A university robotics laboratory needs an indoor mobile robot with two moving cameras, for teaching and research in stereo vision. Students will drive it between desks, add experiments and repair it with hand tools. It must turn on the spot, and must not fall on its face after a hard stop or a bump. Anyone beside it must be able to stop all motion at once while the computer runs on.

The laboratory supplies the laptop (324 × 233 × 34 mm, 2.7 kg, 19 V, up to 3.4 A) and the cameras (38 mm diameter, 90 mm long, 65 g, IEEE 1394). Both cameras must keep the same elevation, and each must turn sideways by itself.

The maker is a small instrument firm. It can call on moulders, foundries, machinists, printers, welders, sheet-metal and electronics shops, and the usual catalogues.

| Need | Target or limit |
|---|---|
| Output | 10 a year |
| Footprint, leads included | 500 × 500 mm |
| Height, head in any position | 550 mm |
| Mass with laptop | 12 kg |
| Payload besides laptop | 5 kg |
| Speed | 0.5 m/s |
| Slope, loaded | 1 in 12 |
| Clearance under the nose | 40 mm |
| Lens height, looking level | 380 to 470 mm |
| Distance between cameras | 130 to 170 mm |
| Camera elevation | 50° down, 25° up |
| Camera turn, each | 30° either way |
| Push at camera height | 30 N, nothing bent |
| Supply | 18.5 V battery, 50 W average, 2 h |
| Parts cost, without laptop and cameras | €2,500 |

**Design reasoning**

**What the floor asks of the drive**

At the brief's limits the robot weighs 12 + 5 = 17 kg, or 167 N. On the 1 in 12 ramp it needs 14 N to climb and about 5 N to roll (3 %). Shared by two wheels of 75 mm radius, that is 19 / 2 × 0.075 = 0.71 N m each.

Four fixed wheels would turn by skidding. With a 270 mm wheelbase, a 340 mm track and friction of 0.6, that takes about 13.5 N m, or 3 N m on each side. Two driven wheels and two trailing castors avoid it. I choose 150 mm wheels and 12 V planetary gearmotors, rated 0.8 N m at 65 rpm with a 2 N m peak. The bought castors are rated for 40 kg each.

**Keeping the wheel off the gearbox shaft**

A wheel may carry half of 17 kg, 83 N, in a plane 60 mm from the gearhead's face. Mounted on the 6 mm shaft, it would bend it with 5.0 N m: 5,000 / 21.2 mm³ = 236 MPa, reversed every turn, before any bump.

So each wheel gets its own hub in two 6003 bearings, 12 mm apart between centres. The outer one carries 83 × 36.5 / 12 = 252 N, small for a bearing of this size. The shaft passes only torque. A milled 6061 bracket holds the bearings and the gearhead's pilot; both bores are cut in one set-up so that they line up. Circlips keep the hub in the bracket even if its set screw comes loose.

**Two storeys**

Laptop and electronics side by side would cover about 1,350 cm², over half of a 500 mm square, before wheels, mast, wiring and payload. They would also leave the boards under students' hands. Two decks solve both. The lower carries boards, hubs and battery; the upper carries laptop, mast and controls. Four posts keep the decks 93 mm apart, so plugs can be reached from the open sides.

Both decks are 3.42 mm 5052 sheet, cut by laser. Laptop and payload (76 N) over the 358 mm between post rows bend the upper deck by about 0.8 mm lengthwise. A 2 mm sheet would bend five times as much.

**Catching a forward tip**

Without ballast I estimate 96 N, a third of it on the castors, which puts the centre of gravity 98 mm behind the axle, and about 180 mm above the floor. A steady push from behind at camera height would then lift the castors from 96 × 98 / 426 = 22 N, and the brief asks for 30. So 1.5 kg of steel, 15 N, hangs under the lower deck, 270 mm behind the axle. It brings the centre of gravity to 121 mm behind the axle and 167 mm above the floor. The castors then lift at 111 N × 121 / 167 = 80 N of braking force, or 3.0 N m a wheel. The motors' peak is 2 N m, but the amplifiers must still limit braking current.

The castors stand 280 mm apart near the rear corners, since a single one would let a push from the side, or a slap on the stop button, lift a wheel. Their screws are countersunk in the deck, because the battery lies less than 3 mm above it.

A bump can still tip the robot. Two ball castors hang under the front edge, 45.5 mm above the floor. They land at 36°, before the balance point at about 53°. Bolted straight to the deck they would land only at about 53°; hence the 22 mm spacers.

**Seeing past the nose**

Lenses at 426 mm need a support above the deck. A mast in the middle would put the deck in view: at 60° down, the line of sight travels 120 mm forward before it reaches deck level. With the mast's face 22 mm behind the front edge, that line passes the edge by 86 mm.

The mast is 60.3 × 38.1 mm box section, which holds the tilt servo and hides its leads. A 30 N push at camera height gives little over 1 MPa at the lower cable port. Angle feet and tapped plates inside the tube join it to the deck.

**Tilt together, pan apart**

Cameras fixed to one pan-and-tilt neck can't converge on a near object. Two separate pan-and-tilt units can, but need four servos and must be kept at equal elevation by software. One common tilt with a pan for each camera needs three servos and keeps elevation equal by structure.

A folded bridge straddles the mast and carries the pan servos 150 mm apart. At 60° down, the servos (134 g, 47 mm below the axis) and cameras (130 g, centred 20 mm behind it) need about 0.07 N m. The tilt servo gives 0.35 N m continuously. Its horn drives one cheek through a spacer; the other cheek runs on a steel pin in an acetal bush. Each pan servo's own bearing carries its camera.

**Processes for ten a year**

The cost aim rules out tooling. A €5,000 mould would add €500 to each robot of the first year, a fifth of the allowance.

- Camera rings and battery cover are printed in PA12. The ring's split bore, 38.2 mm, closes on the barrel with one M3 screw.
- The bridge is laser cut and folded; its pivot holes are made afterwards, in line, so bending errors don't misalign them.
- Mast, feet, nut plates and servo feet are sawn from stock aluminium sections and drilled; the mast's rear and left walls are milled.
- Stainless posts, brass hubs, aluminium spacers, and the idler's pin and bush are turned.
- The steel is sawn from 60 × 25 mm flat bar, drilled and zinc plated.
- Battery pads are cut from foam by laser. Circuit boards are etched and soldered.

Motors, wheels, castors, servos, data hubs, battery, laptop converter and compass are bought.

**Power, leads and stopping**

Two hours at 50 W need 100 Wh. An 18.5 V, 6.8 Ah lithium-ion pack holds 126 Wh. With the pack nearly empty, all loads at their most draw 9.9 A: drives 2.6, servos 2.1, laptop 4.7, the rest 0.5. One 10 A fuse guards them.

The stop button opens a relay and switches off a transistor in series with it. Either cuts wheels and head; the logic runs on. A charger's plug also holds the drives off.

Servo leads rise through a slot in the deck and run inside the mast. Camera leads hang in free loops so that they don't resist the head. The compass stands behind the mast, away from the motors. Every lead between the decks ends in a keyed plug.

**Building and repair**

Brackets, gearmotors, hubs and wheels go onto the lower deck first, then castors, steel, boards and posts. The upper storey is built on the bench with mast and head, set on the posts and plugged in. Battery and cover slide in from the side, and the cover is screwed from below. The laptop goes on last, on hook-and-loop pads. For repair, four nuts and the plugs free the upper storey.

**Check against the brief**

- Output: suits 10 a year; no piece needs a mould or die of its own.
- Footprint: met, about 433 × 460 mm. The laptop's leads add 29 mm at the left, and the pan servos' leads nearly 20 mm in front when the head looks fully up.
- Height: met, 452 mm level and about 491 mm with the cameras fully down.
- Mass: missed. 9.8 kg was estimated at first, without the steel, but the pieces add up to about 12.2 kg even before leads and brakes are counted; to be weighed. The decks, 3.0 kg together, must be lightened by cut-outs; whether they can give up enough and stay stiff has to be worked out. So has the push, since each 100 g cut from the middle of a deck takes about 0.25 N from it.
- Payload: to be tested. The deck is strong enough (about 9 MPa with all 76 N at mid-span, against a yield of 160 MPa), but the laptop fills its middle. Seventeen holes for M4 bolts beside and behind the laptop take experiments, placed so that loads leave its plugs, its fan outlet and the stop button free. A large one needs a stand over the laptop.
- Speed: met, 0.51 m/s. With an 18 V winding the same motors would give only about 0.42 m/s near an empty pack, at 15 V. The amplifiers can hold the 12 V winding at 0.51 m/s whatever the charge.
- Slope: not sure yet. 17 kg take 0.71 N m against 0.8 N m rated, but pieces and payload already make 17.2 kg, leads and brakes come on top, and the drag is a guess. Above 0.8 N m it needs stronger gearmotors.
- Nose clearance: met, 45.5 mm.
- Lens height and camera distance: met, 426 and 150 mm.
- Camera angles: met, 60° down, 30° up, 35° either way.
- Push: not shown yet, with only 2 N to spare by calculation. A steady push lifts the castors from (96 × 98 + 15 × 270) / 426 = 32 N from behind. From the front it lifts the driven wheels from 111 × (247 - 121) / 426 = 33 N, with the castors turned forward. From the side it takes 111 × 143 / 426 = 37 N, with the castors turned inward and the centre of gravity 143 mm from the line between wheel and castor. The balance is estimated, so the load on the castors is to be weighed; if it falls short, steel or wheelbase must grow. Mast and feet have ample strength: about 1 and 54 MPa, where 6063-T6 yields at 170 MPa. The head is to be tested, since a push on a camera's tail can overpower a servo: 30 N × 65 mm = 1.95 N m, against 1.1 N m at stall. Unless the servo's maker confirms that its gears can be turned back so, the tilt and each pan need a slipping clutch.
- Supply: 2.5 h by calculation with a new pack; to be tested.
- Stopping: the button cuts power to wheels and head while the computer runs on. There is no brake, so how far the robot then rolls, above all on a slope, is to be tested. On the ramp 14 N pull against 5 N of drag, so each drive needs a spring-applied brake that grips when power is cut, but too gently to lift the castors; its torque, place and load on fuse and pack have to be worked out.
- Forward tip: the ball castors land in time, by calculation; to be tested. A start in reverse at the motors' 2 N m peak can't lift the castors, which needs about 3.0 N m. Without the steel 1.96 N m would do it.
- Cost: not costed; a priced parts list is needed before release. Stock sections, laser-cut sheet, printed nylon and catalogue drives serve it.

Trade-offs, some still open:

- The fuse has almost no margin over the greatest possible load, and brakes will add to that. Either the loads must be limited, or a larger fuse chosen with contacts and leads to suit.
- A payload of 5 kg centred 100 mm above the laptop puts the centre of gravity 123 mm behind the axle and 143 mm above it. That lowers the balance point to atan (123 / 143) = 41°, only 5° after the ball castors land. Heavy loads must sit low; how low has to be worked out from the weighed balance and marked on the deck. Without the steel the point would lie at about 35°, and the ball castors would land too late.
- Four wheels under a stiff deck rock on an uneven floor. Only a castor lifts while the centre of gravity lies less than about 130 mm behind the axle. A heavy load at the rear moves it further back, and a driven wheel can then lift. For 5 kg that starts about 150 mm behind the axle, so the rear holes need a lower load limit.
- With the axle near the front, the rear corners swing 376 mm from the turning centre.
- The stop button stands outside the wheels' support, by up to 53 mm when the castors are turned forward. The driven wheels then lift at about 111 × 126 / 53 = 264 N, while the button needs about 20 N. With a single castor a wheel would lift from about 46 N, and a slap can be harder.

**Too heavy, and free to roll**

Neither the lighter decks nor the brakes are in the model that follows. Both hold up its release.

design.py (build123d, millimetres) builds the pieces and their assembly, and ends with product, the parts list, where each made piece names the folder of its shop programs. Its other words: bodies: what moves as one, the first standing still; joins: how the copies of a body hold; joints: a tree, each at 0 in the pose drawn; holds_by: the pair that keeps a setting, or hand, or load; rolls: how it runs on the floor; cables: drawn only; order: each copy with the way it comes from, and how far; show: about six seconds of the product at work; slack: loose by nature, but captive; along: threaded on before the wire is fixed; carries: the load of its use; yearly: how many are made in a year; spec: the ratings, loads, sizes and flows of such a product; drives: what moves each axis; tools: tool points with their payload; tolerances: datums, sizes and fits that matter, by piece. Part 1 of 3:

FILE: design.py
"""A two-deck differential-drive research robot with a three-axis stereo head. It faces -y; its left is +x."""
import math

from build123d import *


SIDES = (1, -1)  # left, right
UP, DOWN, LEFT, RIGHT, FRONT, REAR = (0, 0, 1), (0, 0, -1), (1, 0, 0), (-1, 0, 0), (0, -1, 0), (0, 1, 0)
STANDS, HANGS = (Align.CENTER, Align.CENTER, Align.MIN), (Align.CENTER, Align.CENTER, Align.MAX)
PITCH = {2: 0.4, 2.5: 0.45, 3: 0.5, 4: 0.7, 5: 0.8, 6: 1, 8: 1.25}  # ISO metric coarse
CLEAR = {2: 2.4, 2.5: 2.9, 3: 3.4, 4: 4.5, 5: 5.5, 6: 6.6}  # ISO 273 medium
LEAD_IN, DRILL_POINT = 0.5, 0.3  # chamfers; the height of a 118 degree point in diameters

# Drive wheels
WHEEL_D, WHEEL_W, RIM_D, RIM_W = 150, 30, 135, 28
WHEEL_X, AXLE_Y, AXLE_Z = 170, 116, WHEEL_D / 2
WHEEL_BOSS_D, WHEEL_BOSS_ROOT_D, WHEEL_BOSS_OUT = 29, 38, 16
WHEEL_HEX = 17  # its bore, across the flats

# Decks and posts
DECK_T = 3.42
DECK_W, UPPER_L, UPPER_FRONT_R, DECK_REAR_R = 404, 440, 35, 15
LOWER_FRONT, LOWER_STEP, LOWER_REAR, LOWER_NOSE_W, LOWER_R, LOWER_STEP_R = 3, 209, 422, 300, 18, 5
AXLE_DROP = 21.5  # from the lower deck's underside to the axle
POST_D, POST_L, POST_EDGE, POST_M, POST_STUD, WASHER_T = 7.938, 91, 0.2, 5, 13, 1
POST_TAP, STUD_L, POST_CROSS_HOLE = 14, 25, 3  # each end is tapped for a steel stud; the cross hole takes a tommy bar
POSTS = [(s * x, y) for x, y in ((132, 47), (178, 405)) for s in SIDES]
LOWER_UNDER = AXLE_Z + AXLE_DROP
LOWER_TOP = LOWER_UNDER + DECK_T
UPPER_UNDER = LOWER_TOP + POST_L + 2 * WASHER_T
UPPER_TOP = UPPER_UNDER + DECK_T

# Gearmotor: 32 mm planetary head with a 6 mm shaft and four M3 on a 26 circle
GEAR_X, GEAR_D, GEAR_L, GEAR_BOSS_D, GEAR_BOSS_H, GEAR_PCD, GEAR_TAP = 110, 32, 43, 16, 2, 26, 6
MOTOR_D, MOTOR_L, ENCODER_W, ENCODER_L, ENCODER_REACH = 29, 44, 30, 18, 26
SHAFT_D, SHAFT_L, SHAFT_FLAT, SHAFT_FLAT_L = 6, 21, 2.5, 12
GEAR_HOLES = [(GEAR_PCD / 2 * math.cos(a), GEAR_PCD / 2 * math.sin(a)) for a in map(math.radians, (45, 135, 225, 315))]

# Motor bracket: two 6003 bearings carry the wheel between a shoulder and a circlip, so the gearhead's shaft bears only torque
BEARING_BORE, BEARING_D, BEARING_W, BEARING_AT = 17, 35, 10, 18.5
SHIM_D, SHIM_T, SHIMS = 24, 1, 2  # DIN 988, between the inner rings
BEARINGS_AT = (BEARING_AT, BEARING_AT + BEARING_W + SHIMS * SHIM_T)
BEARINGS_END = BEARINGS_AT[1] + BEARING_W
BORE_CLIP_T, BORE_CLIP_LUG, BORE_CLIP_B, BORE_CLIP_HOLE, BORE_CLIP_GAP, BORE_GROOVE_D, BORE_GROOVE_W = 1.5, 5.4, 3.4, 2.5, 6.8, 37, 1.6  # DIN 472
BRACKET_L, BRACKET_W, BRACKET_SHOULDER, BRACKET_WALL, BRACKET_ROOM_D = 45.5, 56, 6, 5, 32
BRACKET_PILOT_D, BRACKET_KEY_HOLE, BRACKET_TAP = GEAR_BOSS_D + 0.02, 6, 11
BRACKET_SCREWS = [(s * 22, z) for z in (7, 31) for s in SIDES]  # across, along the axle
BRACKET_DOWELS = [(s * 22, 19) for s in SIDES]
DOWEL_D, DOWEL_L, DOWEL_IN, DOWEL_PLAY = 4, 10, 7, 0.1
DOWEL_SEAT_D, DOWEL_SEAT_DEPTH = DOWEL_D - 0.03, DOWEL_IN + 2

# Wheel hub, measured outward from the gearhead's face; a D bore and a hexagon carry the torque, and the set screw only takes up the play
HUB_NOSE, HUB_NOSE_D, HUB_SET_SCREW = 9.5, 16.9, 13.5
HUB_BORE_D, HUB_BORE_FLAT, HUB_BORE_END, HUB_PILOT_D = SHAFT_D + 0.04, SHAFT_FLAT + 0.02, SHAFT_L + 1, 5
HUB_CLIP_T, HUB_CLIP_LUG, HUB_CLIP_B, HUB_CLIP_HOLE, HUB_CLIP_WIDE, HUB_CLIP_GAP, HUB_GROOVE_D, HUB_GROOVE_W = 1, 3.8, 2.3, 1.7, 3.4, 3.3, 16.2, 1.1  # DIN 471
HUB_JOURNAL_D, HUB_SHOULDER_D = BEARING_BORE + 0.01, 22
HUB_HEX, HUB_HEX_D = WHEEL_HEX + 0.04, 19.2  # across the flats, and over the turned corners
HUB_SEAT, HUB_END = WHEEL_X - WHEEL_W / 2 - GEAR_X, WHEEL_X + WHEEL_BOSS_OUT - GEAR_X
HUB_M, HUB_TAP, HUB_TAP_DRILL = 8, 17, 6.8  # for the screw that holds the wheel on
WHEEL_WASHER = (8.4, 24, 2)  # ISO 7093: bore, outside, thickness

# Swivel castors near the rear corners, 48 x 48 plate holes; their screws lie flush in the deck, since the battery is just above
CASTOR_Y, CASTOR_D, CASTOR_W, CASTOR_H, CASTOR_OFF = AXLE_Y + 270, 50, 20, 70, 23
CASTOR_PL, CASTOR_PW, CASTOR_PT, CASTOR_HX, CASTOR_HY, CASTOR_HOLE = 60, 60, 2, 48, 48, 6.2
CASTOR_T, CASTOR_HUB, CASTOR_AXLE, CASTOR_RACE, CASTOR_RH = 2, 25, 6, 40, 8
CASTOR_SPACER_D, CASTOR_SPACER_L = 12.7, LOWER_UNDER - CASTOR_H
CASTOR_X, CASTOR_M, CASTOR_SINK_D, CASTOR_BOLT_L = 140, 5, 10, 40
CASTOR_BOLTS = [(s * CASTOR_X + a * CASTOR_HY / 2, CASTOR_Y + b * CASTOR_HX / 2) for s in SIDES for a in SIDES for b in SIDES]

# Steel under the lower deck, between the castors, against a push from behind
WEIGHT_SIZE, WEIGHT_BOLTS = (130, 60, 25), [(s * 30, CASTOR_Y) for s in SIDES]

# Ball castors under the front edge: they hang clear of the floor, and catch a forward tip at 36 degrees, short of the balance at 53, or at 41 under a high load
BALL_CASTORS = [(s * 50, 33) for s in SIDES]
BALL_D, BALL_CUP_D, BALL_CUP_H, BALL_H, BALL_STEM = 22, 30, 22, 29, 8
BALL_SPACER_D, BALL_SPACER_L = 15.875, 22

# Mast and its feet
MAST_W, MAST_D, MAST_H, MAST_R, MAST_FRONT = 60.325, 38.1, 220, 4, 22
MAST_WALL = 3.175
MAST_Y, MAST_REAR = MAST_FRONT + MAST_D / 2, MAST_FRONT + MAST_D
MAST_WINDOW_W, MAST_WINDOW_H, MAST_WINDOW_R = 42, 36, 5  # in the rear wall, for the tilt servo
MAST_LOW_PORT, MAST_HIGH_PORT, BIG_PORT_D, PORT_D = 32, 156, 25, 20  # cable holes
MAST_SERVO_ROWS, MAST_SERVO_X = (-14, -36), 11  # the four screws in its face, from the tilt axis
FOOT_H, FOOT_REACH, FOOT_L, FOOT_T = 47.625, 38.1, 38, 3.175
FOOT_ROWS = (15, 38)
FOOT_WALL_HOLES = [(s * 11, z) for z in FOOT_ROWS for s in SIDES]
NUT_PLATE_T, NUT_PLATE_W, NUT_PLATE_H, NUT_PLATE_Z = 6.35, 29.5, 38.1, sum(FOOT_ROWS) / 2  # inside the mast
FOOT_DECK_HOLES = [(x, s * 11) for x in (11, 31) for s in SIDES]
FOOT_BOLTS = [(s * (MAST_W / 2 + x), MAST_Y + y) for s in SIDES for x, y in FOOT_DECK_HOLES]
COMPASS_Z, COMPASS_SIZE, COMPASS_PITCH = 100, 32, 25  # behind the mast
COMPASS_RISE, COMPASS_STUD, COMPASS_FLATS, COMPASS_TAP = 10, 6, 5.5, 7  # its nylon standoffs
COMPASS_HOLES = [(a * COMPASS_PITCH / 2, b * COMPASS_PITCH / 2) for a in SIDES for b in SIDES]

# Bus servo of the RX-10 size; its output is at the origin and its tail points to -x
SERVO_HEAD, SERVO_TAIL, SERVO_W, SERVO_DEPTH, SERVO_TAP = 11.3, 39.3, 35.6, 35.5, 6
SERVO_ROWS, SERVO_HOLE_Y = (-8, -30), 15  # in the flanges of both faces; the nuts behind them are drawn as part of the case
SERVO_FACE_HOLES = [(x, s * SERVO_HOLE_Y) for x in SERVO_ROWS for s in SIDES]
SERVO_SOCKET = (-17, -14)
HORN_D, HORN_H, HORN_T, HORN_PCD, HORN_BOSS_D, HORN_BOSS_H = 22, 4, 3.5, 16, 8, 1.5
HORN_HOLES = [(HORN_PCD / 2, 0), (0, HORN_PCD / 2), (-HORN_PCD / 2, 0), (0, -HORN_PCD / 2)]

# Head
SERVO_FOOT_WEB, SERVO_FOOT_LEG, SERVO_FOOT_T, SERVO_FOOT_L, SERVO_FOOT_GAP = 15.875, 9.525, 3.175, 36, 0.5  # two angles hold the tilt servo by its faces
SERVO_FOOT_X, SERVO_FOOT_Z = SERVO_DEPTH / 2 + SERVO_FOOT_T, (SERVO_ROWS[0] + MAST_SERVO_ROWS[1]) / 2
SERVO_FOOT_ROWS = [s * (z - SERVO_FOOT_Z) for z in SERVO_ROWS for s in SIDES]  # drilled both ways up, so that one piece serves both sides
TILT_Y, TILT_Z = MAST_FRONT + MAST_WALL + SERVO_FOOT_T + SERVO_FOOT_GAP + SERVO_W / 2, UPPER_TOP + MAST_H + 10
TILT_DOWN, TILT_UP, PAN_RANGE, PAN_X = 60, 30, 35, 75
RING_D, RING_W, RING_BORE, RING_RISE, RING_FOOT_D, RING_FOOT_T = 49, 12, 38.2, 25, 26, 3
RING_LUG_REACH, RING_LUG_H, RING_SLIT, RING_SCREW_X, RING_KEY_HOLE = 32, 12, 2.5, 27, 3
INSERT_D, INSERT_L = 4, 4
BRIDGE_T, BRIDGE_R, BRIDGE_IN, BRIDGE_TOP, BRIDGE_REACH = 2.66, 3, 32.5, 25.5, 94
BRIDGE_AHEAD, BRIDGE_BEHIND, BRIDGE_CORNER_R = 26, 20, 3
BRIDGE_OUT, SHELF_DROP = BRIDGE_IN + BRIDGE_T, RING_RISE + HORN_H
SHELF_HOLE_D, SPIGOT_HOLE_D = HORN_D + 2, HORN_BOSS_D + 0.2
SPACER_L = BRIDGE_IN - SERVO_DEPTH / 2 - HORN_H
SPACER_SOCKET_D, SPACER_SOCKET_DEPTH = HORN_BOSS_D + 0.1, HORN_BOSS_H + 1
BUSH_D, BUSH_GRIP, BUSH_BORE, BUSH_L, BUSH_FLANGE_D, BUSH_FLANGE_T = 12, 0.1, 8, 5, 15, 1.5  # pressing it in closes its bore by the grip
IDLER_D, IDLER_M, IDLER_THREAD, IDLER_HEAD_D, IDLER_HEAD_H = BUSH_BORE - BUSH_GRIP - 0.05, 4, 6, 10.5, 3
IDLER_RELIEF_D, IDLER_RELIEF_W, IDLER_SLOT_W, IDLER_SLOT_DEPTH, IDLER_END_PLAY = 3, 1.3, 1.2, 1.5, 0.8
IDLER_L = BRIDGE_OUT + BUSH_FLANGE_T + IDLER_END_PLAY - SERVO_DEPTH / 2
CAMERA_D, CAMERA_AHEAD, CAMERA_BEHIND, CAMERA_SOCKET, BEZEL_D, BEZEL_DEPTH = 38, 25, 65, 40, 34, 8
SHELF_UNDER = TILT_Z - SHELF_DROP

# Laptop, with its hinges toward the mast
LAPTOP_W, LAPTOP_FRONT, LAPTOP_L, LAPTOP_BASE_H, LAPTOP_LID_H, LAPTOP_R = 324, 129, 233, 23, 11, 8
LAPTOP_PORT_Z, LAPTOP_HINGE_X, LAPTOP_HINGE_L, LAPTOP_SPINE, LAPTOP_VIDEO_X = 14, 146, 20, 8, 128
LAPTOP_USB_Y, LAPTOP_FIREWIRE_Y, LAPTOP_DC_X = (160, 258, 311), 278, -150
TAPE_W, TAPE_L, TAPE_T = 25, 50, 3  # hook-and-loop pads
LAPTOP_Y, LAPTOP_Z = LAPTOP_FRONT + LAPTOP_L / 2, UPPER_TOP + TAPE_T

# The laptop's 19 V converter, under the upper deck
CONVERTER_AT, CONVERTER_SIZE, CONVERTER_EARS, CONVERTER_PITCH, CONVERTER_LEADS = (-120, 165), (52, 58, 24), (74, 16, 3), 66, (-12, 12)
CONVERTER_BOLTS = [(CONVERTER_AT[0] + s * CONVERTER_PITCH / 2, CONVERTER_AT[1]) for s in SIDES]

# FireWire hub, USB hub, the clips of the spare cable, and those under the upper deck that take the pull off the plugs
FIREWIRE_HUB_AT, FIREWIRE_HUB_SIZE, HUB_PORT_Z = (-56, 61), (128, 90, 27), 13
FIREWIRE_HUB_DISH_D, FIREWIRE_HUB_DISH_DEPTH, FIREWIRE_HUB_BEZEL = 52, 2.5, 9
FIREWIRE_HUB_REAR_PORTS, FIREWIRE_HUB_SIDE_PORT = (20, 44), (-31, 7)
USB_HUB_AT, USB_HUB_SIZE, USB_HUB_PORTS, USB_HUB_UPLINK = (22, 322), (72, 34, 18), (-16, 20), 26
CLIPS, CLIP_SIZE, CLIP_AXIS = [(102, 24), (103, 41), (103, 62)], (20, 11, 6), 3.6
UPPER_CLIPS = {"left camera": (30, 124), "right camera": (-42, 124), "motor board": (102, 108), "usb hub": (115, 108), "laptop": (-169, 170)}
FLAT_CLIP_AT, FLAT_CLIP_W, FLAT_CLIP_SLOT = (66, 112), 18, (12, 2.6)  # for the three servo leads

# Plugs: the shell, and the grip behind it (width, height, length); shells to USB-A, IEEE 1394 six-pin and Molex 5264
USB_SHELL, USB_GRIP = (12, 4.5, 9), (16, 8, 24)
FIREWIRE_SHELL, FIREWIRE_GRIP = (11, 5.4, 8), (15, 10, 15)
SERVO_SHELL, SERVO_GRIP = (11, 4, 4), (12.4, 7, 6)
DC_SHELL_D, DC_SHELL_L, DC_GRIP_D, DC_GRIP_L = 5.5, 9, 9, 14
RELIEF_L, ANGLE_PLUG_L, PLUG_GRIP = 7, 34, 0.04

# Battery under its blue cover, which carries no wire: the pack is unplugged from outside, and the cover's screws are under the deck
COVER_AT, COVER_W, COVER_L, COVER_H, COVER_R = (140, 332), 76, 132, 44.5, 6
COVER_WALL, COVER_EAR, COVER_EAR_W, COVER_EAR_T = 2, 12, 16, INSERT_L
COVER_SCREWS = [(a * (COVER_W / 2 + 6.5), b * 43) for a in SIDES for b in SIDES]
PACK_SIZE, PACK_PLAY, PAD_T, PAD_SIZE, PAD_Y = (71, 118, 37), 0.5, 4, (60, 15), 46
PACK_Z = (COVER_H - COVER_WALL - PACK_SIZE[2]) / 2  # the pads are squeezed by 31 %
PACK_OUTLET, PACK_PLUG_D, PACK_PLUG_L = (23, -PACK_SIZE[1] / 2, 24), 14, 18
PACK_SHELL, COVER_PLUG_HOLE = (9, 4, 6), PACK_PLUG_D + 2  # XT30
FUSE_AT, FUSE_M = (100, 228), 12  # its cap is under the lower deck

# Charging socket behind the laptop: M12 A-coded with four sunk female contacts, which no adapter's barrel plug fits
CHARGING_AT, CHARGING_M, CHARGING_MATE, CHARGING_CORE, CHARGING_DEEP = (70, 400), 16, 12, 8.4, 9
CHARGING_FLANGE, CHARGING_FACE, CHARGING_TAIL, CHARGING_CUP, CHARGING_PIN, CHARGING_PCD = 20, 4, 15, 4, 1, 5.5

# Openings and switches in the decks; wires reach the tags of switch, stop and fuse holder by insulated push-on receptacles, which are not drawn
SLOT_AT, SLOT_L, SLOT_W = (101, 40), 30, 11
LAPTOP_PORT_AT, SMALL_PORT_D = (-169, 112), 14
HEAD_PORT_AT = (0, 80)  # behind the mast, for the leads of cameras and compass
GROMMET_BORES = {SLOT_W: 8, SMALL_PORT_D: 10, PORT_D: 15, BIG_PORT_D: 19}  # each lets its cables' plugs through
MOTOR_PORTS = [(s * 30, 198) for s in SIDES]
STOP_AT, STOP_M, STOP_HEAD_D, STOP_RISE, STOP_TRAVEL = (-156, 416), 16, 24, 25, 4
SWITCH_AT, SWITCH_M = (-70, 398), 20  # behind the laptop
PAYLOAD_HOLES = [(-182, y) for y in range(200, 351, 25)] + [(182, 340), (182, 365)] + [(x, y) for x in (-36, -12, 12, 36) for y in (380, 424)]  # for M4 bolts, clear of plugs, fan outlet and switches
STOP_TAGS, SWITCH_TAGS, FUSE_TAGS = (4, -34), (4, -26), (3, -32)  # off the axis, and their tips

# Board sockets to JST XH, EH and VH, Molex Micro-Fit 3.0 and XT30: ways, pitch, ends beyond the outer pins, front, back, height, lead hole
SOCKET_KINDS = {
    **{f"XH{n}": (n, 2.5, 2.45, -3.4, 2.35, 7, 1) for n in range(2, 8)}, **{f"EH{n}": (n, 2.5, 2.5, -2.2, 1.6, 6, 1) for n in (3, 4)},
    **{f"VH{n}": (n, 3.96, 1.95, -4.8, 3.7, 9.4, 1.7) for n in (2, 3, 4)},
    "Micro-Fit": (2, 3, 3.3, -1.9, 2.5, 9.9, 1), "XT30": (2, 5, 2.6, -2.6, 2.6, 10, 2.7)}
SOCKET_WALL, SOCKET_FLOOR, SOCKET_KEY, PIN_SHARE, PIN_TAIL, PLUG_PROUD = 0.6, 1.5, 2, 0.6, 2.6, 3
USB_B_BODY, USB_B_OFF, USB_B_SHELL, USB_B_GRIP = (12, 11, 16), -1.1, (8, 7.3, 9), (12, 11, 14)  # upright USB-B
USB_B_PINS = [(a * 1.25, b * 1.6, 0.9) for a in SIDES for b in SIDES] + [(a * 6, USB_B_OFF, 2.3) for a in SIDES]

# Circuit boards: size, place on the lower deck, and each socket's middle, turn and kind
BOARD_T, BOARD_R, BOARD_HOLE, BOARD_INSET = 1.6, 2, 3.2, 4
STANDOFF_D, STANDOFF_L = 4.2, 12  # self-clinching M3, flush with the deck's underside
STANDOFF_H = STANDOFF_L - DECK_T
AMPLIFIER, AMPLIFIERS_AT = (60, 46), [(s * 80, 168) for s in SIDES]
AMPLIFIER_SOCKETS = {"supply": (-21, 4, 270, "VH2"), "motor": (20, 5, 180, "Micro-Fit"), "control": (0, -17, 0, "XH6")}
MOTOR_BOARD, MOTOR_BOARD_AT = (100, 66), (-12, 256)
MOTOR_BOARD_SOCKETS = {
    "usb": (-38, 6, 90, "USB-B"), "right amplifier": (-31, -27, 0, "XH6"), "right encoder": (-11, -27, 0, "XH5"), "left encoder": (11, -27, 0, "XH5"), "left amplifier": (31, -27, 0, "XH6"),
    "compass": (44, -6, 90, "XH4"), "supply": (-26, 27, 180, "XH7")}  # the compass's plug fits none of the servos' 12 V ports
SERVO_BOARD, SERVO_BOARD_AT = (92, 60), (-135, 256)
SERVO_BOARD_SOCKETS = {"usb": (-35, 6, 90, "USB-B"), "left pan": (39, -15, 90, "EH4"), "tilt": (39, 0, 90, "EH4"), "right pan": (39, 15, 90, "EH4"), "supply": (26, 23, 180, "Micro-Fit")}
INERTIAL_BOARD, INERTIAL_BOARD_AT = (80, 46), (0, 156)
INERTIAL_BOARD_SOCKETS = {"usb": (-30, 5, 90, "USB-B")}
POWER_BOARD, POWER_BOARD_AT = (110, 96), (-100, 352)
POWER_BOARD_SOCKETS = {
    "battery": (32, 40, 0, "XT30"), "switch": (47, 22, 270, "VH4"), "charger": (0, 42, 0, "EH3"), "right amplifier": (-46, 8, 180, "VH2"), "left amplifier": (-46, -5, 180, "VH2"),
    "servos": (-38, -41, 0, "Micro-Fit"), "stop": (-19, -42, 0, "XH3"), "logic": (0, -42, 0, "XH7"), "cameras": (19, -42, 0, "XH2"), "laptop": (38, -40, 0, "VH3")}
BOARDS = {
    **{f"Amplifier board-{k}": (AMPLIFIER, place, AMPLIFIER_SOCKETS) for k, place in enumerate(AMPLIFIERS_AT, 1)},
    "Motor control board-1": (MOTOR_BOARD, MOTOR_BOARD_AT, MOTOR_BOARD_SOCKETS), "Servo control board-1": (SERVO_BOARD, SERVO_BOARD_AT, SERVO_BOARD_SOCKETS),
    "Inertial sensor board-1": (INERTIAL_BOARD, INERTIAL_BOARD_AT, INERTIAL_BOARD_SOCKETS), "Power board-1": (POWER_BOARD, POWER_BOARD_AT, POWER_BOARD_SOCKETS)}
BOARD_Z = LOWER_TOP + STANDOFF_H


def board_holes(size):
    return [(a * (size[0] / 2 - BOARD_INSET), b * (size[1] / 2 - BOARD_INSET)) for a in SIDES for b in SIDES]


def shifted(points, by):
    return [(x + by[0], y + by[1]) for x, y in points]


STANDOFFS = [p for size, place, _ in BOARDS.values() for p in shifted(board_holes(size), place)]
COVER_BOLTS = shifted(COVER_SCREWS, COVER_AT)
BRACKET_BOLTS = [(s * (GEAR_X + z), AXLE_Y + y) for s in SIDES for y, z in BRACKET_SCREWS]
DOWELS = [(s * (GEAR_X + z), AXLE_Y + y) for s in SIDES for y, z in BRACKET_DOWELS]
LOWER_HOLES = [(POSTS + BALL_CASTORS, CLEAR[5]), (BRACKET_BOLTS, CLEAR[4]), (CASTOR_BOLTS, CLEAR[CASTOR_M]), (WEIGHT_BOLTS, CLEAR[6]), (MOTOR_PORTS, PORT_D), (COVER_BOLTS, CLEAR[3] + 0.4), ([FUSE_AT], FUSE_M + 0.2)]
UPPER_HOLES = [(POSTS, CLEAR[5]), (FOOT_BOLTS + CONVERTER_BOLTS + PAYLOAD_HOLES, CLEAR[4]), ([HEAD_PORT_AT], BIG_PORT_D), ([LAPTOP_PORT_AT], SMALL_PORT_D),
               ([STOP_AT], STOP_M + 0.2), ([SWITCH_AT], SWITCH_M + 0.2), ([CHARGING_AT], CHARGING_M + 0.2)]
LOWER_OUTLINE = [(LOWER_NOSE_W / 2, LOWER_FRONT, LOWER_R), (LOWER_NOSE_W / 2, LOWER_STEP, LOWER_STEP_R), (DECK_W / 2, LOWER_STEP, LOWER_R), (DECK_W / 2, LOWER_REAR, DECK_REAR_R)]
LOWER_OUTLINE += [(-x, y, r) for x, y, r in reversed(LOWER_OUTLINE)]
UPPER_OUTLINE = [(DECK_W / 2, 0, UPPER_FRONT_R), (DECK_W / 2, UPPER_L, DECK_REAR_R), (-DECK_W / 2, UPPER_L, DECK_REAR_R), (-DECK_W / 2, 0, UPPER_FRONT_R)]


def at(origin, z=UP, x=None):
    """A place whose z axis, and x axis if given, point that way."""
    return Location(Plane(origin, x_dir=x or ((0, 1, 0) if z[0] else (1, 0, 0)), z_dir=z))


def rounded_outline(corners):
    """A face through corners (x, y, radius)."""
    with BuildSketch(mode=Mode.PRIVATE) as outline:
        Polygon(*[c[:2] for c in corners], align=None)
        for x, y, r in corners:
            if r:
                fillet(outline.vertices().sort_by_distance((x, y, 0))[0], r)
    return outline.sketch


def turned(profile):
    """A solid of revolution about z through (radius, z)."""
    with BuildPart(mode=Mode.PRIVATE) as body:
        with BuildSketch(Plane.XZ):
            Polygon(*profile, align=None)
        revolve(axis=Axis.Z)
    return body.part


def sleeve_profile(outer, inner, length, edge=LEAD_IN):
    r, b = outer / 2, inner / 2
    return [(b, 0), (r - edge, 0), (r, edge), (r, length - edge), (r - edge, length), (b, length)]


# ---------------------------------------------------------------- made pieces: chassis

def make_lower_deck():
    with BuildPart() as deck:
        with BuildSketch():
            add(rounded_outline(LOWER_OUTLINE))
            for places, d in [*LOWER_HOLES, (STANDOFFS, STANDOFF_D), (DOWELS, DOWEL_D + DOWEL_PLAY)]:
                with Locations(*places):
                    Circle(d / 2, mode=Mode.SUBTRACT)
        extrude(amount=DECK_T)
        with Locations(*[(x, y, DECK_T) for x, y in CASTOR_BOLTS]):  # countersinks
            Cone(CASTOR_M / 2, CASTOR_SINK_D / 2, (CASTOR_SINK_D - CASTOR_M) / 2, align=HANGS, mode=Mode.SUBTRACT)
    return deck.part


def make_upper_deck():
    with BuildPart() as deck:
        with BuildSketch():
            add(rounded_outline(UPPER_OUTLINE))
            for places, d in UPPER_HOLES:
                with Locations(*places):
                    Circle(d / 2, mode=Mode.SUBTRACT)
            with Locations(SLOT_AT):
                SlotOverall(SLOT_L, SLOT_W, mode=Mode.SUBTRACT)
        extrude(amount=DECK_T)
    return deck.part


def make_deck_post():
    with BuildPart() as post:
        Cylinder(POST_D / 2, POST_L)
        chamfer(post.edges().filter_by(GeomType.CIRCLE), POST_EDGE)
        with Locations(*[at((0, 0, s * POST_L / 2), (0, 0, s)) for s in SIDES]):
            Hole(POST_M / 2, POST_TAP)  # M5
        with Locations(at((0, 0, 0), LEFT)):  # a bar holds the post while its nuts are turned
            Hole(POST_CROSS_HOLE / 2)
    return post.part


def make_motor_bracket():
    """z runs outward along the axle from the gearhead's face; y is up."""
    top = Plane((0, AXLE_DROP, 0), x_dir=(1, 0, 0), z_dir=(0, 1, 0))
    seat = BEARING_D / 2
    with BuildPart() as bracket:
        with BuildSketch():
            add(rounded_outline([(x, y, 0) for x, y in bracket_outline()]))
            Circle(AXLE_DROP)
        extrude(amount=BRACKET_L)
        add(turned([(0, 0), (BRACKET_PILOT_D / 2 + LEAD_IN, 0), (BRACKET_PILOT_D / 2, LEAD_IN), (BRACKET_PILOT_D / 2, BRACKET_WALL), (BRACKET_ROOM_D / 2, BRACKET_WALL), (BRACKET_ROOM_D / 2, BEARING_AT),
                    (seat, BEARING_AT), (seat, BRACKET_L - LEAD_IN), (seat + LEAD_IN, BRACKET_L), (0, BRACKET_L)]), mode=Mode.SUBTRACT)  # pilot, room for the hub, bearing seat
        with Locations((0, 0, BEARINGS_END)):
            Cylinder(BORE_GROOVE_D / 2, BORE_GROOVE_W, align=STANDS, mode=Mode.SUBTRACT)  # circlip's groove
        with Locations(*GEAR_HOLES):
            Cylinder(CLEAR[3] / 2, BRACKET_WALL, align=STANDS, mode=Mode.SUBTRACT)
        with Locations(top):
            with Locations(*[(x, -z) for x, z in BRACKET_SCREWS]):
                Hole(2, BRACKET_TAP)  # M4
            with Locations(*[(x, -z) for x, z in BRACKET_DOWELS]):
                Hole(DOWEL_SEAT_D / 2, DOWEL_SEAT_DEPTH)
            with Locations((0, -HUB_SET_SCREW)):
                Hole(BRACKET_KEY_HOLE / 2)  # the key reaches the set screw from below
    return bracket.part


def bracket_outline():
    """The bracket's seat on the deck, and the flanks that run from it to the round underside."""
    turn = math.atan2(BRACKET_SHOULDER, BRACKET_W / 2) - math.acos(AXLE_DROP / math.hypot(BRACKET_W / 2, BRACKET_SHOULDER))
    half = [(AXLE_DROP * math.cos(turn), AXLE_DROP * math.sin(turn)), (BRACKET_W / 2, BRACKET_SHOULDER), (BRACKET_W / 2, AXLE_DROP)]
    return half + [(-x, y) for x, y in reversed(half)]


def hub_profiles():
    """The hub's outside from its nose to the shoulder's rim, and from its outer end to the shoulder, as (radius, z)."""
    nose, journal, shoulder, seat = HUB_NOSE_D / 2, HUB_JOURNAL_D / 2, HUB_SHOULDER_D / 2, HUB_HEX_D / 2
    inner = [(nose - LEAD_IN, HUB_NOSE), (nose, HUB_NOSE + LEAD_IN), (nose, BEARING_AT), (journal, BEARING_AT + LEAD_IN), (journal, BEARINGS_END), (shoulder, BEARINGS_END), (shoulder, HUB_SEAT)]
    outer = [(HUB_HEX / 2 - LEAD_IN, HUB_END), (seat, HUB_END - 1.5), (seat, HUB_SEAT)]
    return inner, outer


def make_wheel_hub():
    inner, outer = hub_profiles()
    drill, m = HUB_TAP_DRILL / 2, HUB_M / 2
    with BuildPart() as hub:
        add(turned([(0, HUB_NOSE), *inner, *reversed(outer), (m, HUB_END), (m, HUB_END - HUB_TAP), (drill, HUB_END - HUB_TAP), (drill, HUB_BORE_END + DRILL_POINT * HUB_TAP_DRILL), (0, HUB_BORE_END)]))
        with BuildSketch(Plane.XY.offset(BEARING_AT)):  # circlip's groove
            Circle(HUB_SHOULDER_D / 2)
            Circle(HUB_GROOVE_D / 2, mode=Mode.SUBTRACT)
        extrude(amount=-HUB_GROOVE_W, mode=Mode.SUBTRACT)
        with BuildSketch(Plane.XY.offset(HUB_SEAT)):  # the wheel's seat
            Circle(HUB_SHOULDER_D / 2)
            RegularPolygon(HUB_HEX / 2, 6, major_radius=False, mode=Mode.SUBTRACT)
        extrude(amount=HUB_END - HUB_SEAT, mode=Mode.SUBTRACT)
        with BuildSketch(Plane.XY.offset(HUB_NOSE)):  # D bore
            Circle(HUB_BORE_D / 2)
            with Locations((0, -HUB_BORE_FLAT)):
                Rectangle(HUB_BORE_D, HUB_BORE_D, align=(Align.CENTER, Align.MAX), mode=Mode.SUBTRACT)
        extrude(amount=HUB_SEAT - HUB_NOSE, mode=Mode.SUBTRACT)
        with Locations((0, 0, HUB_NOSE)):
            Cone(HUB_BORE_D / 2 + LEAD_IN, 0, HUB_BORE_D / 2 + LEAD_IN, align=STANDS, mode=Mode.SUBTRACT)  # lead-in
        with Locations(at((0, -HUB_NOSE_D / 2, HUB_SET_SCREW), FRONT)):
            Hole(2, HUB_NOSE_D / 2)  # M4 set screw
    return hub.part


def make_castor_spacer():
    with BuildPart() as spacer:
        add(turned(sleeve_profile(CASTOR_SPACER_D, CLEAR[CASTOR_M], CASTOR_SPACER_L)))
    return spacer.part


def make_steel_weight():
    with BuildPart() as weight:
        Box(*WEIGHT_SIZE, align=HANGS)
        with Locations(*[(x, y - CASTOR_Y) for x, y in WEIGHT_BOLTS]):
            Hole(CLEAR[6] / 2)
    return weight.part


def make_ball_castor_spacer():
    with BuildPart() as spacer:
        add(turned(sleeve_profile(BALL_SPACER_D, 5, BALL_SPACER_L)))  # M5 through
    return spacer.part


def make_battery_cover():
    inside_w, inside_l, inside_h = COVER_W - 2 * COVER_WALL, COVER_L - 2 * COVER_WALL, COVER_H - COVER_WALL
    with BuildPart() as cover:
        with BuildSketch():
            RectangleRounded(COVER_W, COVER_L, COVER_R)
        extrude(amount=COVER_H)
        fillet(cover.edges().group_by(Axis.Z)[-1], COVER_R - 1)
        with BuildSketch():
            with Locations(*[(0, y) for _, y in COVER_SCREWS[:2]]):
                RectangleRounded(COVER_W + 2 * COVER_EAR, COVER_EAR_W, 4)
            with Locations(*COVER_SCREWS):
                Circle(INSERT_D / 2, mode=Mode.SUBTRACT)  # M3 heat-set inserts
        extrude(amount=COVER_EAR_T)
        with BuildPart(mode=Mode.SUBTRACT) as room:
            with BuildSketch():
                RectangleRounded(inside_w, inside_l, COVER_R - COVER_WALL)
            extrude(amount=inside_h)
            fillet(room.edges().group_by(Axis.Z)[-1], COVER_R - 1 - COVER_WALL)
        with BuildSketch():  # ribs that locate the pack
            rib = COVER_L / 2 - 1 - PACK_SIZE[1] / 2 - PACK_PLAY
            with Locations(*[(a * 10, b * (COVER_L / 2 - 1 - rib / 2)) for a in SIDES for b in SIDES]):
                Rectangle(COVER_WALL, rib)
        extrude(amount=inside_h + 1)
        with Locations(at((PACK_OUTLET[0], -COVER_L / 2, PACK_Z + PACK_OUTLET[2]), FRONT)):
            Hole(COVER_PLUG_HOLE / 2, COVER_WALL + 1)
    return cover.part


def make_battery_pad():
    with BuildPart() as pad:
        with BuildSketch():
            RectangleRounded(*PAD_SIZE, 4)
        extrude(amount=PAD_T)
    return pad.part


def socket_pins(kind):
    """Each pin's place and its hole in the board."""
    if kind == "USB-B":
        return USB_B_PINS
    ways, pitch, *_, hole = SOCKET_KINDS[kind]
    return [((k - (ways - 1) / 2) * pitch, 0, hole) for k in range(ways)]


def bare_board(size, sockets):
    with BuildPart() as board:
        with BuildSketch():
            RectangleRounded(*size, BOARD_R)
            with Locations(*board_holes(size)):
                Circle(BOARD_HOLE / 2, mode=Mode.SUBTRACT)
            for x, y, turn, kind in sockets.values():
                for u, v, hole in socket_pins(kind):
                    with Locations(Pos(x, y) * Rot(0, 0, turn) * Pos(u, v)):
                        Circle(hole / 2, mode=Mode.SUBTRACT)
        extrude(amount=BOARD_T)
    return board.part


def make_amplifier_board():
    return bare_board(AMPLIFIER, AMPLIFIER_SOCKETS)


def make_motor_board():
    return bare_board(MOTOR_BOARD, MOTOR_BOARD_SOCKETS)


def make_servo_board():
    return bare_board(SERVO_BOARD, SERVO_BOARD_SOCKETS)


def make_inertial_board():
    return bare_board(INERTIAL_BOARD, INERTIAL_BOARD_SOCKETS)


def make_power_board():
    return bare_board(POWER_BOARD, POWER_BOARD_SOCKETS)


# ---------------------------------------------------------------- made pieces: mast and head

MAST_SERVO_HOLES = [(s * MAST_SERVO_X, TILT_Z - UPPER_TOP + z) for z in MAST_SERVO_ROWS for s in SIDES]
MAST_NOTCH_AT, MAST_NOTCH_D = (TILT_Y - MAST_Y, TILT_Z - UPPER_TOP), HORN_D + 4


def make_mast():
    with BuildPart() as mast:
        with BuildSketch():
            RectangleRounded(MAST_W, MAST_D, MAST_R)
            RectangleRounded(MAST_W - 2 * MAST_WALL, MAST_D - 2 * MAST_WALL, MAST_R - MAST_WALL, mode=Mode.SUBTRACT)
        extrude(amount=MAST_H)
        with BuildSketch(Plane.XZ.offset(-MAST_D / 2)):  # rear wall
            with Locations((0, MAST_H)):
                RectangleRounded(MAST_WINDOW_W, 2 * MAST_WINDOW_H, MAST_WINDOW_R)
            with Locations((0, MAST_LOW_PORT)):
                Circle(BIG_PORT_D / 2)
            with Locations((0, MAST_HIGH_PORT)):
                Circle(PORT_D / 2)
            with Locations(*shifted(COMPASS_HOLES, (0, COMPASS_Z))):
                Circle(1.5)  # M3
        extrude(amount=MAST_WALL, mode=Mode.SUBTRACT)
        with Locations(at((MAST_W / 2, *MAST_NOTCH_AT), LEFT)):  # room for the tilt spacer
            Hole(MAST_NOTCH_D / 2, MAST_WALL)
        with Locations(*[at((x, -MAST_D / 2, z), FRONT) for x, z in MAST_SERVO_HOLES]):
            Hole(CLEAR[2.5] / 2, MAST_WALL)
        with Locations(*[at((s * MAST_W / 2, y, z), (s, 0, 0)) for s in SIDES for y, z in FOOT_WALL_HOLES]):
            Hole(CLEAR[4] / 2, MAST_WALL)
    return mast.part


def make_nut_plate():
    """It lies on the inside of the mast's wall at x = 0; z is measured from the mast's foot."""
    with BuildPart() as plate:
        with BuildSketch(Plane.YZ):
            with Locations((0, NUT_PLATE_Z)):
                Rectangle(NUT_PLATE_W, NUT_PLATE_H)
            with Locations(*FOOT_WALL_HOLES):
                Circle(2, mode=Mode.SUBTRACT)  # M4
        extrude(amount=-NUT_PLATE_T)
    return plate.part


def make_mast_foot():
    with BuildPart() as foot:
        with BuildSketch(Plane.XZ):
            Polygon((0, 0), (FOOT_REACH, 0), (FOOT_REACH, FOOT_T), (FOOT_T, FOOT_T), (FOOT_T, FOOT_H), (0, FOOT_H), align=None)
        extrude(amount=FOOT_L / 2, both=True)
        with Locations(*[(x, y, FOOT_T) for x, y in FOOT_DECK_HOLES], *[at((FOOT_T, y, z), LEFT) for y, z in FOOT_WALL_HOLES]):
            Hole(CLEAR[4] / 2, FOOT_T)
    return foot.part


SERVO_FOOT_TAPS = [(SERVO_FOOT_X - MAST_SERVO_X, 0, z) for z in SERVO_FOOT_ROWS]
SERVO_FOOT_HOLES = [(0, TILT_Y - SERVO_HOLE_Y - MAST_FRONT - MAST_WALL, z) for z in SERVO_FOOT_ROWS]


def make_servo_foot():
    """Its web lies on the inside of the mast's front wall at y = 0, and its short leg on a face of the tilt servo."""
    with BuildPart() as foot:
        with BuildSketch():
            Polygon((0, 0), (SERVO_FOOT_WEB, 0), (SERVO_FOOT_WEB, SERVO_FOOT_T), (SERVO_FOOT_T, SERVO_FOOT_T), (SERVO_FOOT_T, SERVO_FOOT_LEG), (0, SERVO_FOOT_LEG), align=None)
        extrude(amount=SERVO_FOOT_L / 2, both=True)
        with Locations(*[at(place, FRONT) for place in SERVO_FOOT_TAPS]):
            Hole(1.25, SERVO_FOOT_T)  # M2.5
        with Locations(*[at(place, RIGHT) for place in SERVO_FOOT_HOLES]):
            Hole(CLEAR[2.5] / 2, SERVO_FOOT_T)
    return foot.part


def make_tilt_bridge():
    """A hat section; its origin lies on the tilt axis."""
    inner, outer = BRIDGE_R, BRIDGE_R + BRIDGE_T
    half = [(BRIDGE_IN, BRIDGE_TOP - BRIDGE_T, inner), (BRIDGE_IN, -SHELF_DROP, outer), (BRIDGE_REACH, -SHELF_DROP, 0),
            (BRIDGE_REACH, BRIDGE_T - SHELF_DROP, 0), (BRIDGE_OUT, BRIDGE_T - SHELF_DROP, inner), (BRIDGE_OUT, BRIDGE_TOP, outer)]
    with BuildPart() as bridge:
        with BuildSketch(Plane.XZ.offset(-BRIDGE_BEHIND)):
            add(rounded_outline(half + [(-x, z, r) for x, z, r in reversed(half)]))
        extrude(amount=BRIDGE_BEHIND + BRIDGE_AHEAD)
        fillet(bridge.edges().filter_by(Axis.Z).filter_by(lambda e: abs(e.center().X) > BRIDGE_REACH - 1), BRIDGE_CORNER_R)
        with BuildSketch(Plane.XY.offset(-SHELF_DROP)):
            with Locations(*[(s * PAN_X, 0) for s in SIDES]):
                Circle(SHELF_HOLE_D / 2)
            with Locations(*[(s * (PAN_X + x), y) for s in SIDES for x, y in SERVO_FACE_HOLES]):
                Circle(CLEAR[2.5] / 2)
        extrude(amount=BRIDGE_T, mode=Mode.SUBTRACT)
        with BuildSketch(Plane.YZ.offset(BRIDGE_IN)):  # driven cheek
            Circle(SPIGOT_HOLE_D / 2)
            with Locations(*HORN_HOLES):
                Circle(CLEAR[2] / 2)
        extrude(amount=BRIDGE_T, mode=Mode.SUBTRACT)
        with Locations(at((-BRIDGE_OUT, 0, 0), RIGHT)):  # idler cheek
            Hole(BUSH_D / 2, BRIDGE_T)
    return bridge.part


def spacer_profiles():
    """The socket from its mouth, the rim from the horn's end, and the other end from the spigot's tip, as (radius, z)."""
    r, spigot, socket, tip = HORN_D / 2, HORN_BOSS_D / 2, SPACER_SOCKET_D / 2, SPACER_L + HORN_BOSS_H
    return ([(socket + 0.3, 0), (socket, 0.3), (socket, SPACER_SOCKET_DEPTH)], [(r - LEAD_IN, 0), (r, LEAD_IN)],
            [(spigot - 0.3, tip), (spigot, tip - 0.3), (spigot, SPACER_L), (r - LEAD_IN, SPACER_L), (r, SPACER_L - LEAD_IN)])


def make_tilt_spacer():
    socket, rim, spigot = spacer_profiles()
    with BuildPart() as spacer:
        add(turned([(0, SPACER_SOCKET_DEPTH), *reversed(socket), *rim, *reversed(spigot), (0, SPACER_L + HORN_BOSS_H)]))
        with Locations(*HORN_HOLES):
            Hole(CLEAR[2] / 2)
    return spacer.part


def idler_profiles():
    """The pin from its tip to the head's rim, and the head's chamfer, as (radius, z); its shoulder seats on the servo at z = 0."""
    m, r, head, top = IDLER_M / 2, IDLER_D / 2, IDLER_HEAD_D / 2, IDLER_L + IDLER_HEAD_H
    return ([(m - LEAD_IN, -IDLER_THREAD), (m, LEAD_IN - IDLER_THREAD), (m, 0), (r - 0.2, 0), (r, 0.2), (r, IDLER_L), (head, IDLER_L)],
            [(head - LEAD_IN, top), (head, top - LEAD_IN)])


def make_idler_pin():
    shank, head = idler_profiles()
    top = IDLER_L + IDLER_HEAD_H
    with BuildPart() as pin:
        add(turned([(0, -IDLER_THREAD), *shank, *reversed(head), (0, top)]))
        with BuildSketch():  # thread relief
            Circle(IDLER_M / 2)
            Circle(IDLER_RELIEF_D / 2, mode=Mode.SUBTRACT)
        extrude(amount=-IDLER_RELIEF_W, mode=Mode.SUBTRACT)
        with Locations((0, 0, top)):
            Box(IDLER_HEAD_D, IDLER_SLOT_W, IDLER_SLOT_DEPTH, align=HANGS, mode=Mode.SUBTRACT)
    return pin.part


def bush_profile():
    """From its nose to the flange's rim, as (radius, z); the flange seats on the cheek at z = 0."""
    r = (BUSH_D + BUSH_GRIP) / 2
    return [(r - LEAD_IN, -BUSH_L), (r, 1 - BUSH_L), (r, 0), (BUSH_FLANGE_D / 2, 0), (BUSH_FLANGE_D / 2, BUSH_FLANGE_T)]


def make_idler_bush():
    with BuildPart() as bush:
        add(turned([(BUSH_BORE / 2 + 0.3, -BUSH_L), *bush_profile(), (BUSH_BORE / 2, BUSH_FLANGE_T), (BUSH_BORE / 2, 0.3 - BUSH_L)]))
    return bush.part


def make_camera_ring():
    """It stands on the horn at z = 0; the barrel runs along y."""
    with BuildPart() as ring:
        with BuildSketch(Plane.XZ):
            with Locations((0, RING_RISE)):
                Circle(RING_D / 2)
        extrude(amount=RING_W / 2, both=True)
        fillet(ring.edges().filter_by(GeomType.CIRCLE), 1.5)
        Cylinder(RING_FOOT_D / 2, RING_FOOT_T, align=STANDS)
        with BuildSketch(Plane.XZ):
            Polygon((-11, 1), (11, 1), (16, 10), (-16, 10), align=None)  # saddle
            with Locations((-RING_LUG_REACH / 2, RING_RISE)):
                RectangleRounded(RING_LUG_REACH, RING_LUG_H, 1.5)  # pinch lugs
        extrude(amount=RING_W / 2 - 1, both=True)
        with BuildSketch(Plane.XZ):
            with Locations((0, RING_RISE)):
                Circle(RING_BORE / 2)
                Rectangle(RING_LUG_REACH + 1, RING_SLIT, align=(Align.MAX, Align.CENTER))
        extrude(amount=RING_W, both=True, mode=Mode.SUBTRACT)
        Cylinder(HORN_BOSS_D / 2 + 0.15, HORN_BOSS_H + 0.3, align=STANDS, mode=Mode.SUBTRACT)  # pilot on the horn's boss
        with Locations(*[(x, y, RING_FOOT_T) for x, y in HORN_HOLES]):
            Hole(CLEAR[2] / 2, RING_FOOT_T)
            Cylinder(2.3, 8, align=STANDS, mode=Mode.SUBTRACT)
        with Locations(*[(x, y, RING_RISE) for x, y in HORN_HOLES[::2]]):  # key holes over the two inner screws
            Cylinder(RING_KEY_HOLE / 2, RING_D, align=STANDS, mode=Mode.SUBTRACT)
        with Locations((-RING_SCREW_X, 0, RING_RISE - RING_LUG_H / 2)):
            Cylinder(CLEAR[3] / 2, RING_LUG_H, align=STANDS, mode=Mode.SUBTRACT)
            Cylinder(INSERT_D / 2, INSERT_L, align=STANDS, mode=Mode.SUBTRACT)  # M3 heat-set insert
    return ring.part


# ---------------------------------------------------------------- bought: drives and wheels

def make_gearhead():
    with BuildPart() as head:
        Cylinder(GEAR_D / 2, GEAR_L, align=HANGS)
        chamfer(head.edges().filter_by(GeomType.CIRCLE), 0.4)
        with BuildSketch(Plane.XY.offset(-10), Plane.XY.offset(4 - GEAR_L)):  # joints of front cover, ring gear and motor flange
            Circle(GEAR_D / 2)
            Circle(GEAR_D / 2 - 0.4, mode=Mode.SUBTRACT)
        extrude(amount=0.5, mode=Mode.SUBTRACT)
        Cylinder(GEAR_BOSS_D / 2, GEAR_BOSS_H, align=STANDS)
        with Locations(*GEAR_HOLES):
            Cylinder(1.5, GEAR_TAP, align=HANGS, mode=Mode.SUBTRACT)
        Cylinder(SHAFT_D / 2 + 0.05, 28, mode=Mode.SUBTRACT)
    return head.part


def make_motor_can():
    with BuildPart() as can:
        with Locations((0, 0, -GEAR_L)):
            Cylinder(MOTOR_D / 2, MOTOR_L, align=HANGS)
        fillet(can.edges().group_by(Axis.Z)[0], 1)
        with Locations((MOTOR_D / 2, 0, 6 - GEAR_L - MOTOR_L)):
            Box(6, 8, 6)  # two-way socket for the leads
    return can.part

def make_encoder():
    with BuildPart() as encoder:
        with BuildSketch(Plane.XY.offset(-GEAR_L - MOTOR_L)):
            Circle(ENCODER_W / 2)
            Rectangle(ENCODER_REACH, ENCODER_W, align=(Align.MIN, Align.CENTER))
        extrude(amount=-ENCODER_L)
        chamfer(encoder.edges().group_by(Axis.Z)[0], 1)
        with Locations((ENCODER_REACH, 0, -GEAR_L - MOTOR_L - ENCODER_L / 2)):
            Box(10, 14, 4)  # five-way plug
    return encoder.part


def make_output_shaft():
    with BuildPart() as shaft:
        with Locations((0, 0, SHAFT_L)):
            Cylinder(SHAFT_D / 2, SHAFT_L + 14, align=HANGS)
        chamfer(shaft.edges().group_by(Axis.Z)[-1], LEAD_IN)
        with Locations((0, -SHAFT_FLAT - 1, SHAFT_L)):
            Box(SHAFT_D, 2, SHAFT_FLAT_L, align=HANGS, mode=Mode.SUBTRACT)
    return shaft.part


def make_bearing_inner_ring():
    with BuildPart() as ring:
        Cylinder(11.4, BEARING_W, align=STANDS)
        Hole(BEARING_BORE / 2)
        chamfer(ring.edges().filter_by(GeomType.CIRCLE).sort_by(SortBy.RADIUS)[:2], 0.3)
    return ring.part


def make_bearing_outer_ring():
    with BuildPart() as ring:
        add(turned(sleeve_profile(BEARING_D, 23.2, BEARING_W, 0.3)))
        with Locations(at((0, 0, 0), DOWN), (0, 0, BEARING_W)):
            Hole(14.8, 0.4)  # the seals lie below the faces
    return ring.part


def make_hub_circlip():
    inner, across = HUB_GROOVE_D / 2, (HUB_CLIP_GAP + HUB_CLIP_WIDE) / 2
    with BuildPart() as clip:
        with BuildSketch() as flat:
            with Locations((0, 0.2 * HUB_CLIP_B)):
                Circle(inner + 0.8 * HUB_CLIP_B)  # the ring thins toward its lugs
            with Locations(*[(s * across, -0.6 * inner) for s in SIDES]):
                Rectangle(HUB_CLIP_WIDE, inner + HUB_CLIP_LUG, align=(Align.CENTER, Align.MAX))
            Circle(inner + HUB_CLIP_LUG, mode=Mode.INTERSECT)
            Circle(inner, mode=Mode.SUBTRACT)
            Rectangle(HUB_CLIP_GAP, inner + 2 * HUB_CLIP_LUG, align=(Align.CENTER, Align.MAX), mode=Mode.SUBTRACT)
            fillet(flat.vertices(), 0.15 * HUB_CLIP_B)
            with Locations(*[(s * across, -math.sqrt((inner + HUB_CLIP_LUG - HUB_CLIP_HOLE) ** 2 - across ** 2)) for s in SIDES]):
                Circle(HUB_CLIP_HOLE / 2, mode=Mode.SUBTRACT)  # for the pliers
        extrude(amount=HUB_CLIP_T)
    return clip.part


def make_bore_circlip():
    outer = BORE_GROOVE_D / 2
    reach, across = outer - BORE_CLIP_LUG + BORE_CLIP_HOLE, BORE_CLIP_GAP / 2 + BORE_CLIP_HOLE
    turn = math.asin(across / reach)
    with BuildPart() as clip:
        with BuildSketch() as flat:
            Circle(outer + BORE_CLIP_B)
            with Locations((0, -0.2 * BORE_CLIP_B)):
                Circle(outer - 0.8 * BORE_CLIP_B, mode=Mode.SUBTRACT)  # the ring thins toward its lugs
            with Locations(Rot(0, 0, math.degrees(turn)) * Pos(-BORE_CLIP_GAP / 4, -outer)):
                Rectangle(2 * BORE_CLIP_HOLE + BORE_CLIP_GAP / 2, 2 * BORE_CLIP_LUG)
            mirror(about=Plane.YZ)
            Circle(outer, mode=Mode.INTERSECT)
            Rectangle(BORE_CLIP_GAP, 2 * outer, align=(Align.CENTER, Align.MAX), mode=Mode.SUBTRACT)
            fillet(flat.vertices(), 0.2 * BORE_CLIP_B)
            with Locations(*[(s * across, -reach * math.cos(turn)) for s in SIDES]):
                Circle(BORE_CLIP_HOLE / 2, mode=Mode.SUBTRACT)  # for the pliers
        extrude(amount=BORE_CLIP_T)
    return clip.part


def make_wheel_centre():
    rim, half, boss = RIM_D / 2, RIM_W / 2, WHEEL_BOSS_D / 2
    with BuildPart() as centre:
        with BuildSketch(Plane.XZ):
            add(rounded_outline([(0, -WHEEL_W / 2, 0), (boss, -WHEEL_W / 2, 1), (boss + 1, -1, 2), (rim - 7, -1, 2), (rim - 4, -half, 1), (rim, -half, 0), (rim, half, 0), (rim - 6, half, 2),
                                 (rim - 10, 3, 2), (WHEEL_BOSS_ROOT_D / 2, 3, 4), (boss, WHEEL_BOSS_OUT, 2), (0, WHEEL_BOSS_OUT, 0)]))
        revolve(axis=Axis.Z)
        with BuildSketch():
            RegularPolygon(WHEEL_HEX / 2, 6, major_radius=False)
        extrude(amount=WHEEL_W, both=True, mode=Mode.SUBTRACT)
        with BuildSketch():  # ribs on the inner side
            with PolarLocations((rim + boss) / 2 - 1.5, 6):
                Rectangle(rim - boss - 1, 2.5)
        extrude(amount=3 - half)
    return centre.part


def make_tyre():
    rim, r, half = RIM_D / 2, WHEEL_D / 2, WHEEL_W / 2
    with BuildPart() as tyre:
        with BuildSketch(Plane.XZ):
            with BuildLine():
                Polyline((r - 3, half), (rim + 1, half), (rim, RIM_W / 2), (rim, -RIM_W / 2), (rim + 1, -half), (r - 3, -half))
                ThreePointArc((r - 3, -half), (r, 0), (r - 3, half))
            make_face()
        revolve(axis=Axis.Z)
        fillet(tyre.edges().filter_by(GeomType.CIRCLE).filter_by(lambda e: abs(e.radius - (r - 3)) < 0.01), 3)
    return tyre.part


def make_castor_plate():
    with BuildPart() as plate:
        with Locations((0, 0, -CASTOR_PT / 2)):
            Box(CASTOR_PL, CASTOR_PW, CASTOR_PT)
        fillet(plate.edges().filter_by(Axis.Z), 2.5 * CASTOR_PT)
        with GridLocations(CASTOR_HX, CASTOR_HY, 2, 2):
            Hole(CASTOR_HOLE / 2)
        with Locations((0, 0, -CASTOR_PT)):  # upper ball race
            Cone(0.36 * CASTOR_RACE, 0.46 * CASTOR_RACE, 0.45 * CASTOR_RH, rotation=(180, 0, 0), align=(Align.CENTER, Align.CENTER, Align.MIN))
        floor = CASTOR_PT + CASTOR_RH + CASTOR_T
        with Locations((0, 0, -floor / 2 - 0.2)):  # king pin, riveted under the fork
            Cylinder(CASTOR_AXLE / 2 + 1, floor + 0.4 - CASTOR_PT)
        with Locations((0, 0, -floor - 0.2)):
            Cone(0.8 * CASTOR_AXLE + 1, 0.6 * CASTOR_AXLE, 0.3 * CASTOR_AXLE, rotation=(180, 0, 0), align=(Align.CENTER, Align.CENTER, Align.MIN))
        Cylinder(0.8 * CASTOR_AXLE, CASTOR_PT, mode=Mode.SUBTRACT)  # the pin's head lies sunk in the plate
    return plate.part


def make_castor_fork():
    top, axle = -CASTOR_PT - CASTOR_RH, CASTOR_D / 2 - CASTOR_H
    with BuildPart() as fork:
        with BuildSketch(Plane.YZ):  # bent sheet: a crown and two legs
            with Locations((0, top - CASTOR_H)):
                RectangleRounded(CASTOR_HUB + 2 * CASTOR_T, 2 * CASTOR_H, 2.5 * CASTOR_T)
                RectangleRounded(CASTOR_HUB, 2 * CASTOR_H - 2 * CASTOR_T, 1.5 * CASTOR_T, mode=Mode.SUBTRACT)
        extrude(amount=2 * CASTOR_D, both=True)
        with BuildSketch(Plane.XZ):  # outline from the side
            with Locations((-CASTOR_OFF, axle)):
                Circle(1.3 * CASTOR_AXLE)
            with Locations((0, top - CASTOR_RH / 2)):
                Rectangle(CASTOR_RACE, CASTOR_RH)
            make_hull()
        extrude(amount=CASTOR_D, both=True, mode=Mode.INTERSECT)
        with Locations((0, 0, top)):  # lower ball race
            Cone(CASTOR_RACE / 2, 0.46 * CASTOR_RACE, 0.5 * CASTOR_RH, align=(Align.CENTER, Align.CENTER, Align.MIN))
        with Locations((0, 0, top)):
            Cylinder(CASTOR_AXLE / 2 + 1.1, 3 * CASTOR_RH, mode=Mode.SUBTRACT)
        with Locations(Location((-CASTOR_OFF, 0, axle), (90, 0, 0))):
            Cylinder(CASTOR_AXLE / 2, CASTOR_HUB + 2 * CASTOR_T + 1.6 * CASTOR_AXLE)
        for side in (-1, 1):  # bolt head and nut
            with BuildSketch(Plane((-CASTOR_OFF, side * (CASTOR_HUB / 2 + CASTOR_T), axle), (1, 0, 0), (0, side, 0))):
                RegularPolygon(0.8 * CASTOR_AXLE, 6, major_radius=False)
            extrude(amount=0.65 * CASTOR_AXLE)
    return fork.part


def make_castor_wheel():
    with BuildPart() as wheel:
        with Locations(Location((-CASTOR_OFF, 0, CASTOR_D / 2 - CASTOR_H), (90, 0, 0))):
            Cylinder(CASTOR_D / 2, CASTOR_W)
        fillet(wheel.edges().filter_by(GeomType.CIRCLE), 0.16 * CASTOR_W)
        for side in (-1, 1):
            with Locations(Location((-CASTOR_OFF, side * CASTOR_W / 2, CASTOR_D / 2 - CASTOR_H), (90, 0, 0))):
                Cylinder(0.38 * CASTOR_D, 0.06 * CASTOR_W, mode=Mode.SUBTRACT)  # the rim lies in from the tread
                Cylinder(0.33 * CASTOR_D, 0.6 * CASTOR_W, mode=Mode.SUBTRACT)
        with Locations(Location((-CASTOR_OFF, 0, CASTOR_D / 2 - CASTOR_H), (90, 0, 0))):
            Cylinder(0.9 * CASTOR_AXLE + 2, CASTOR_HUB - 0.4)
            Cylinder(CASTOR_AXLE / 2 + 0.1, 2 * CASTOR_HUB, mode=Mode.SUBTRACT)
    return wheel.part
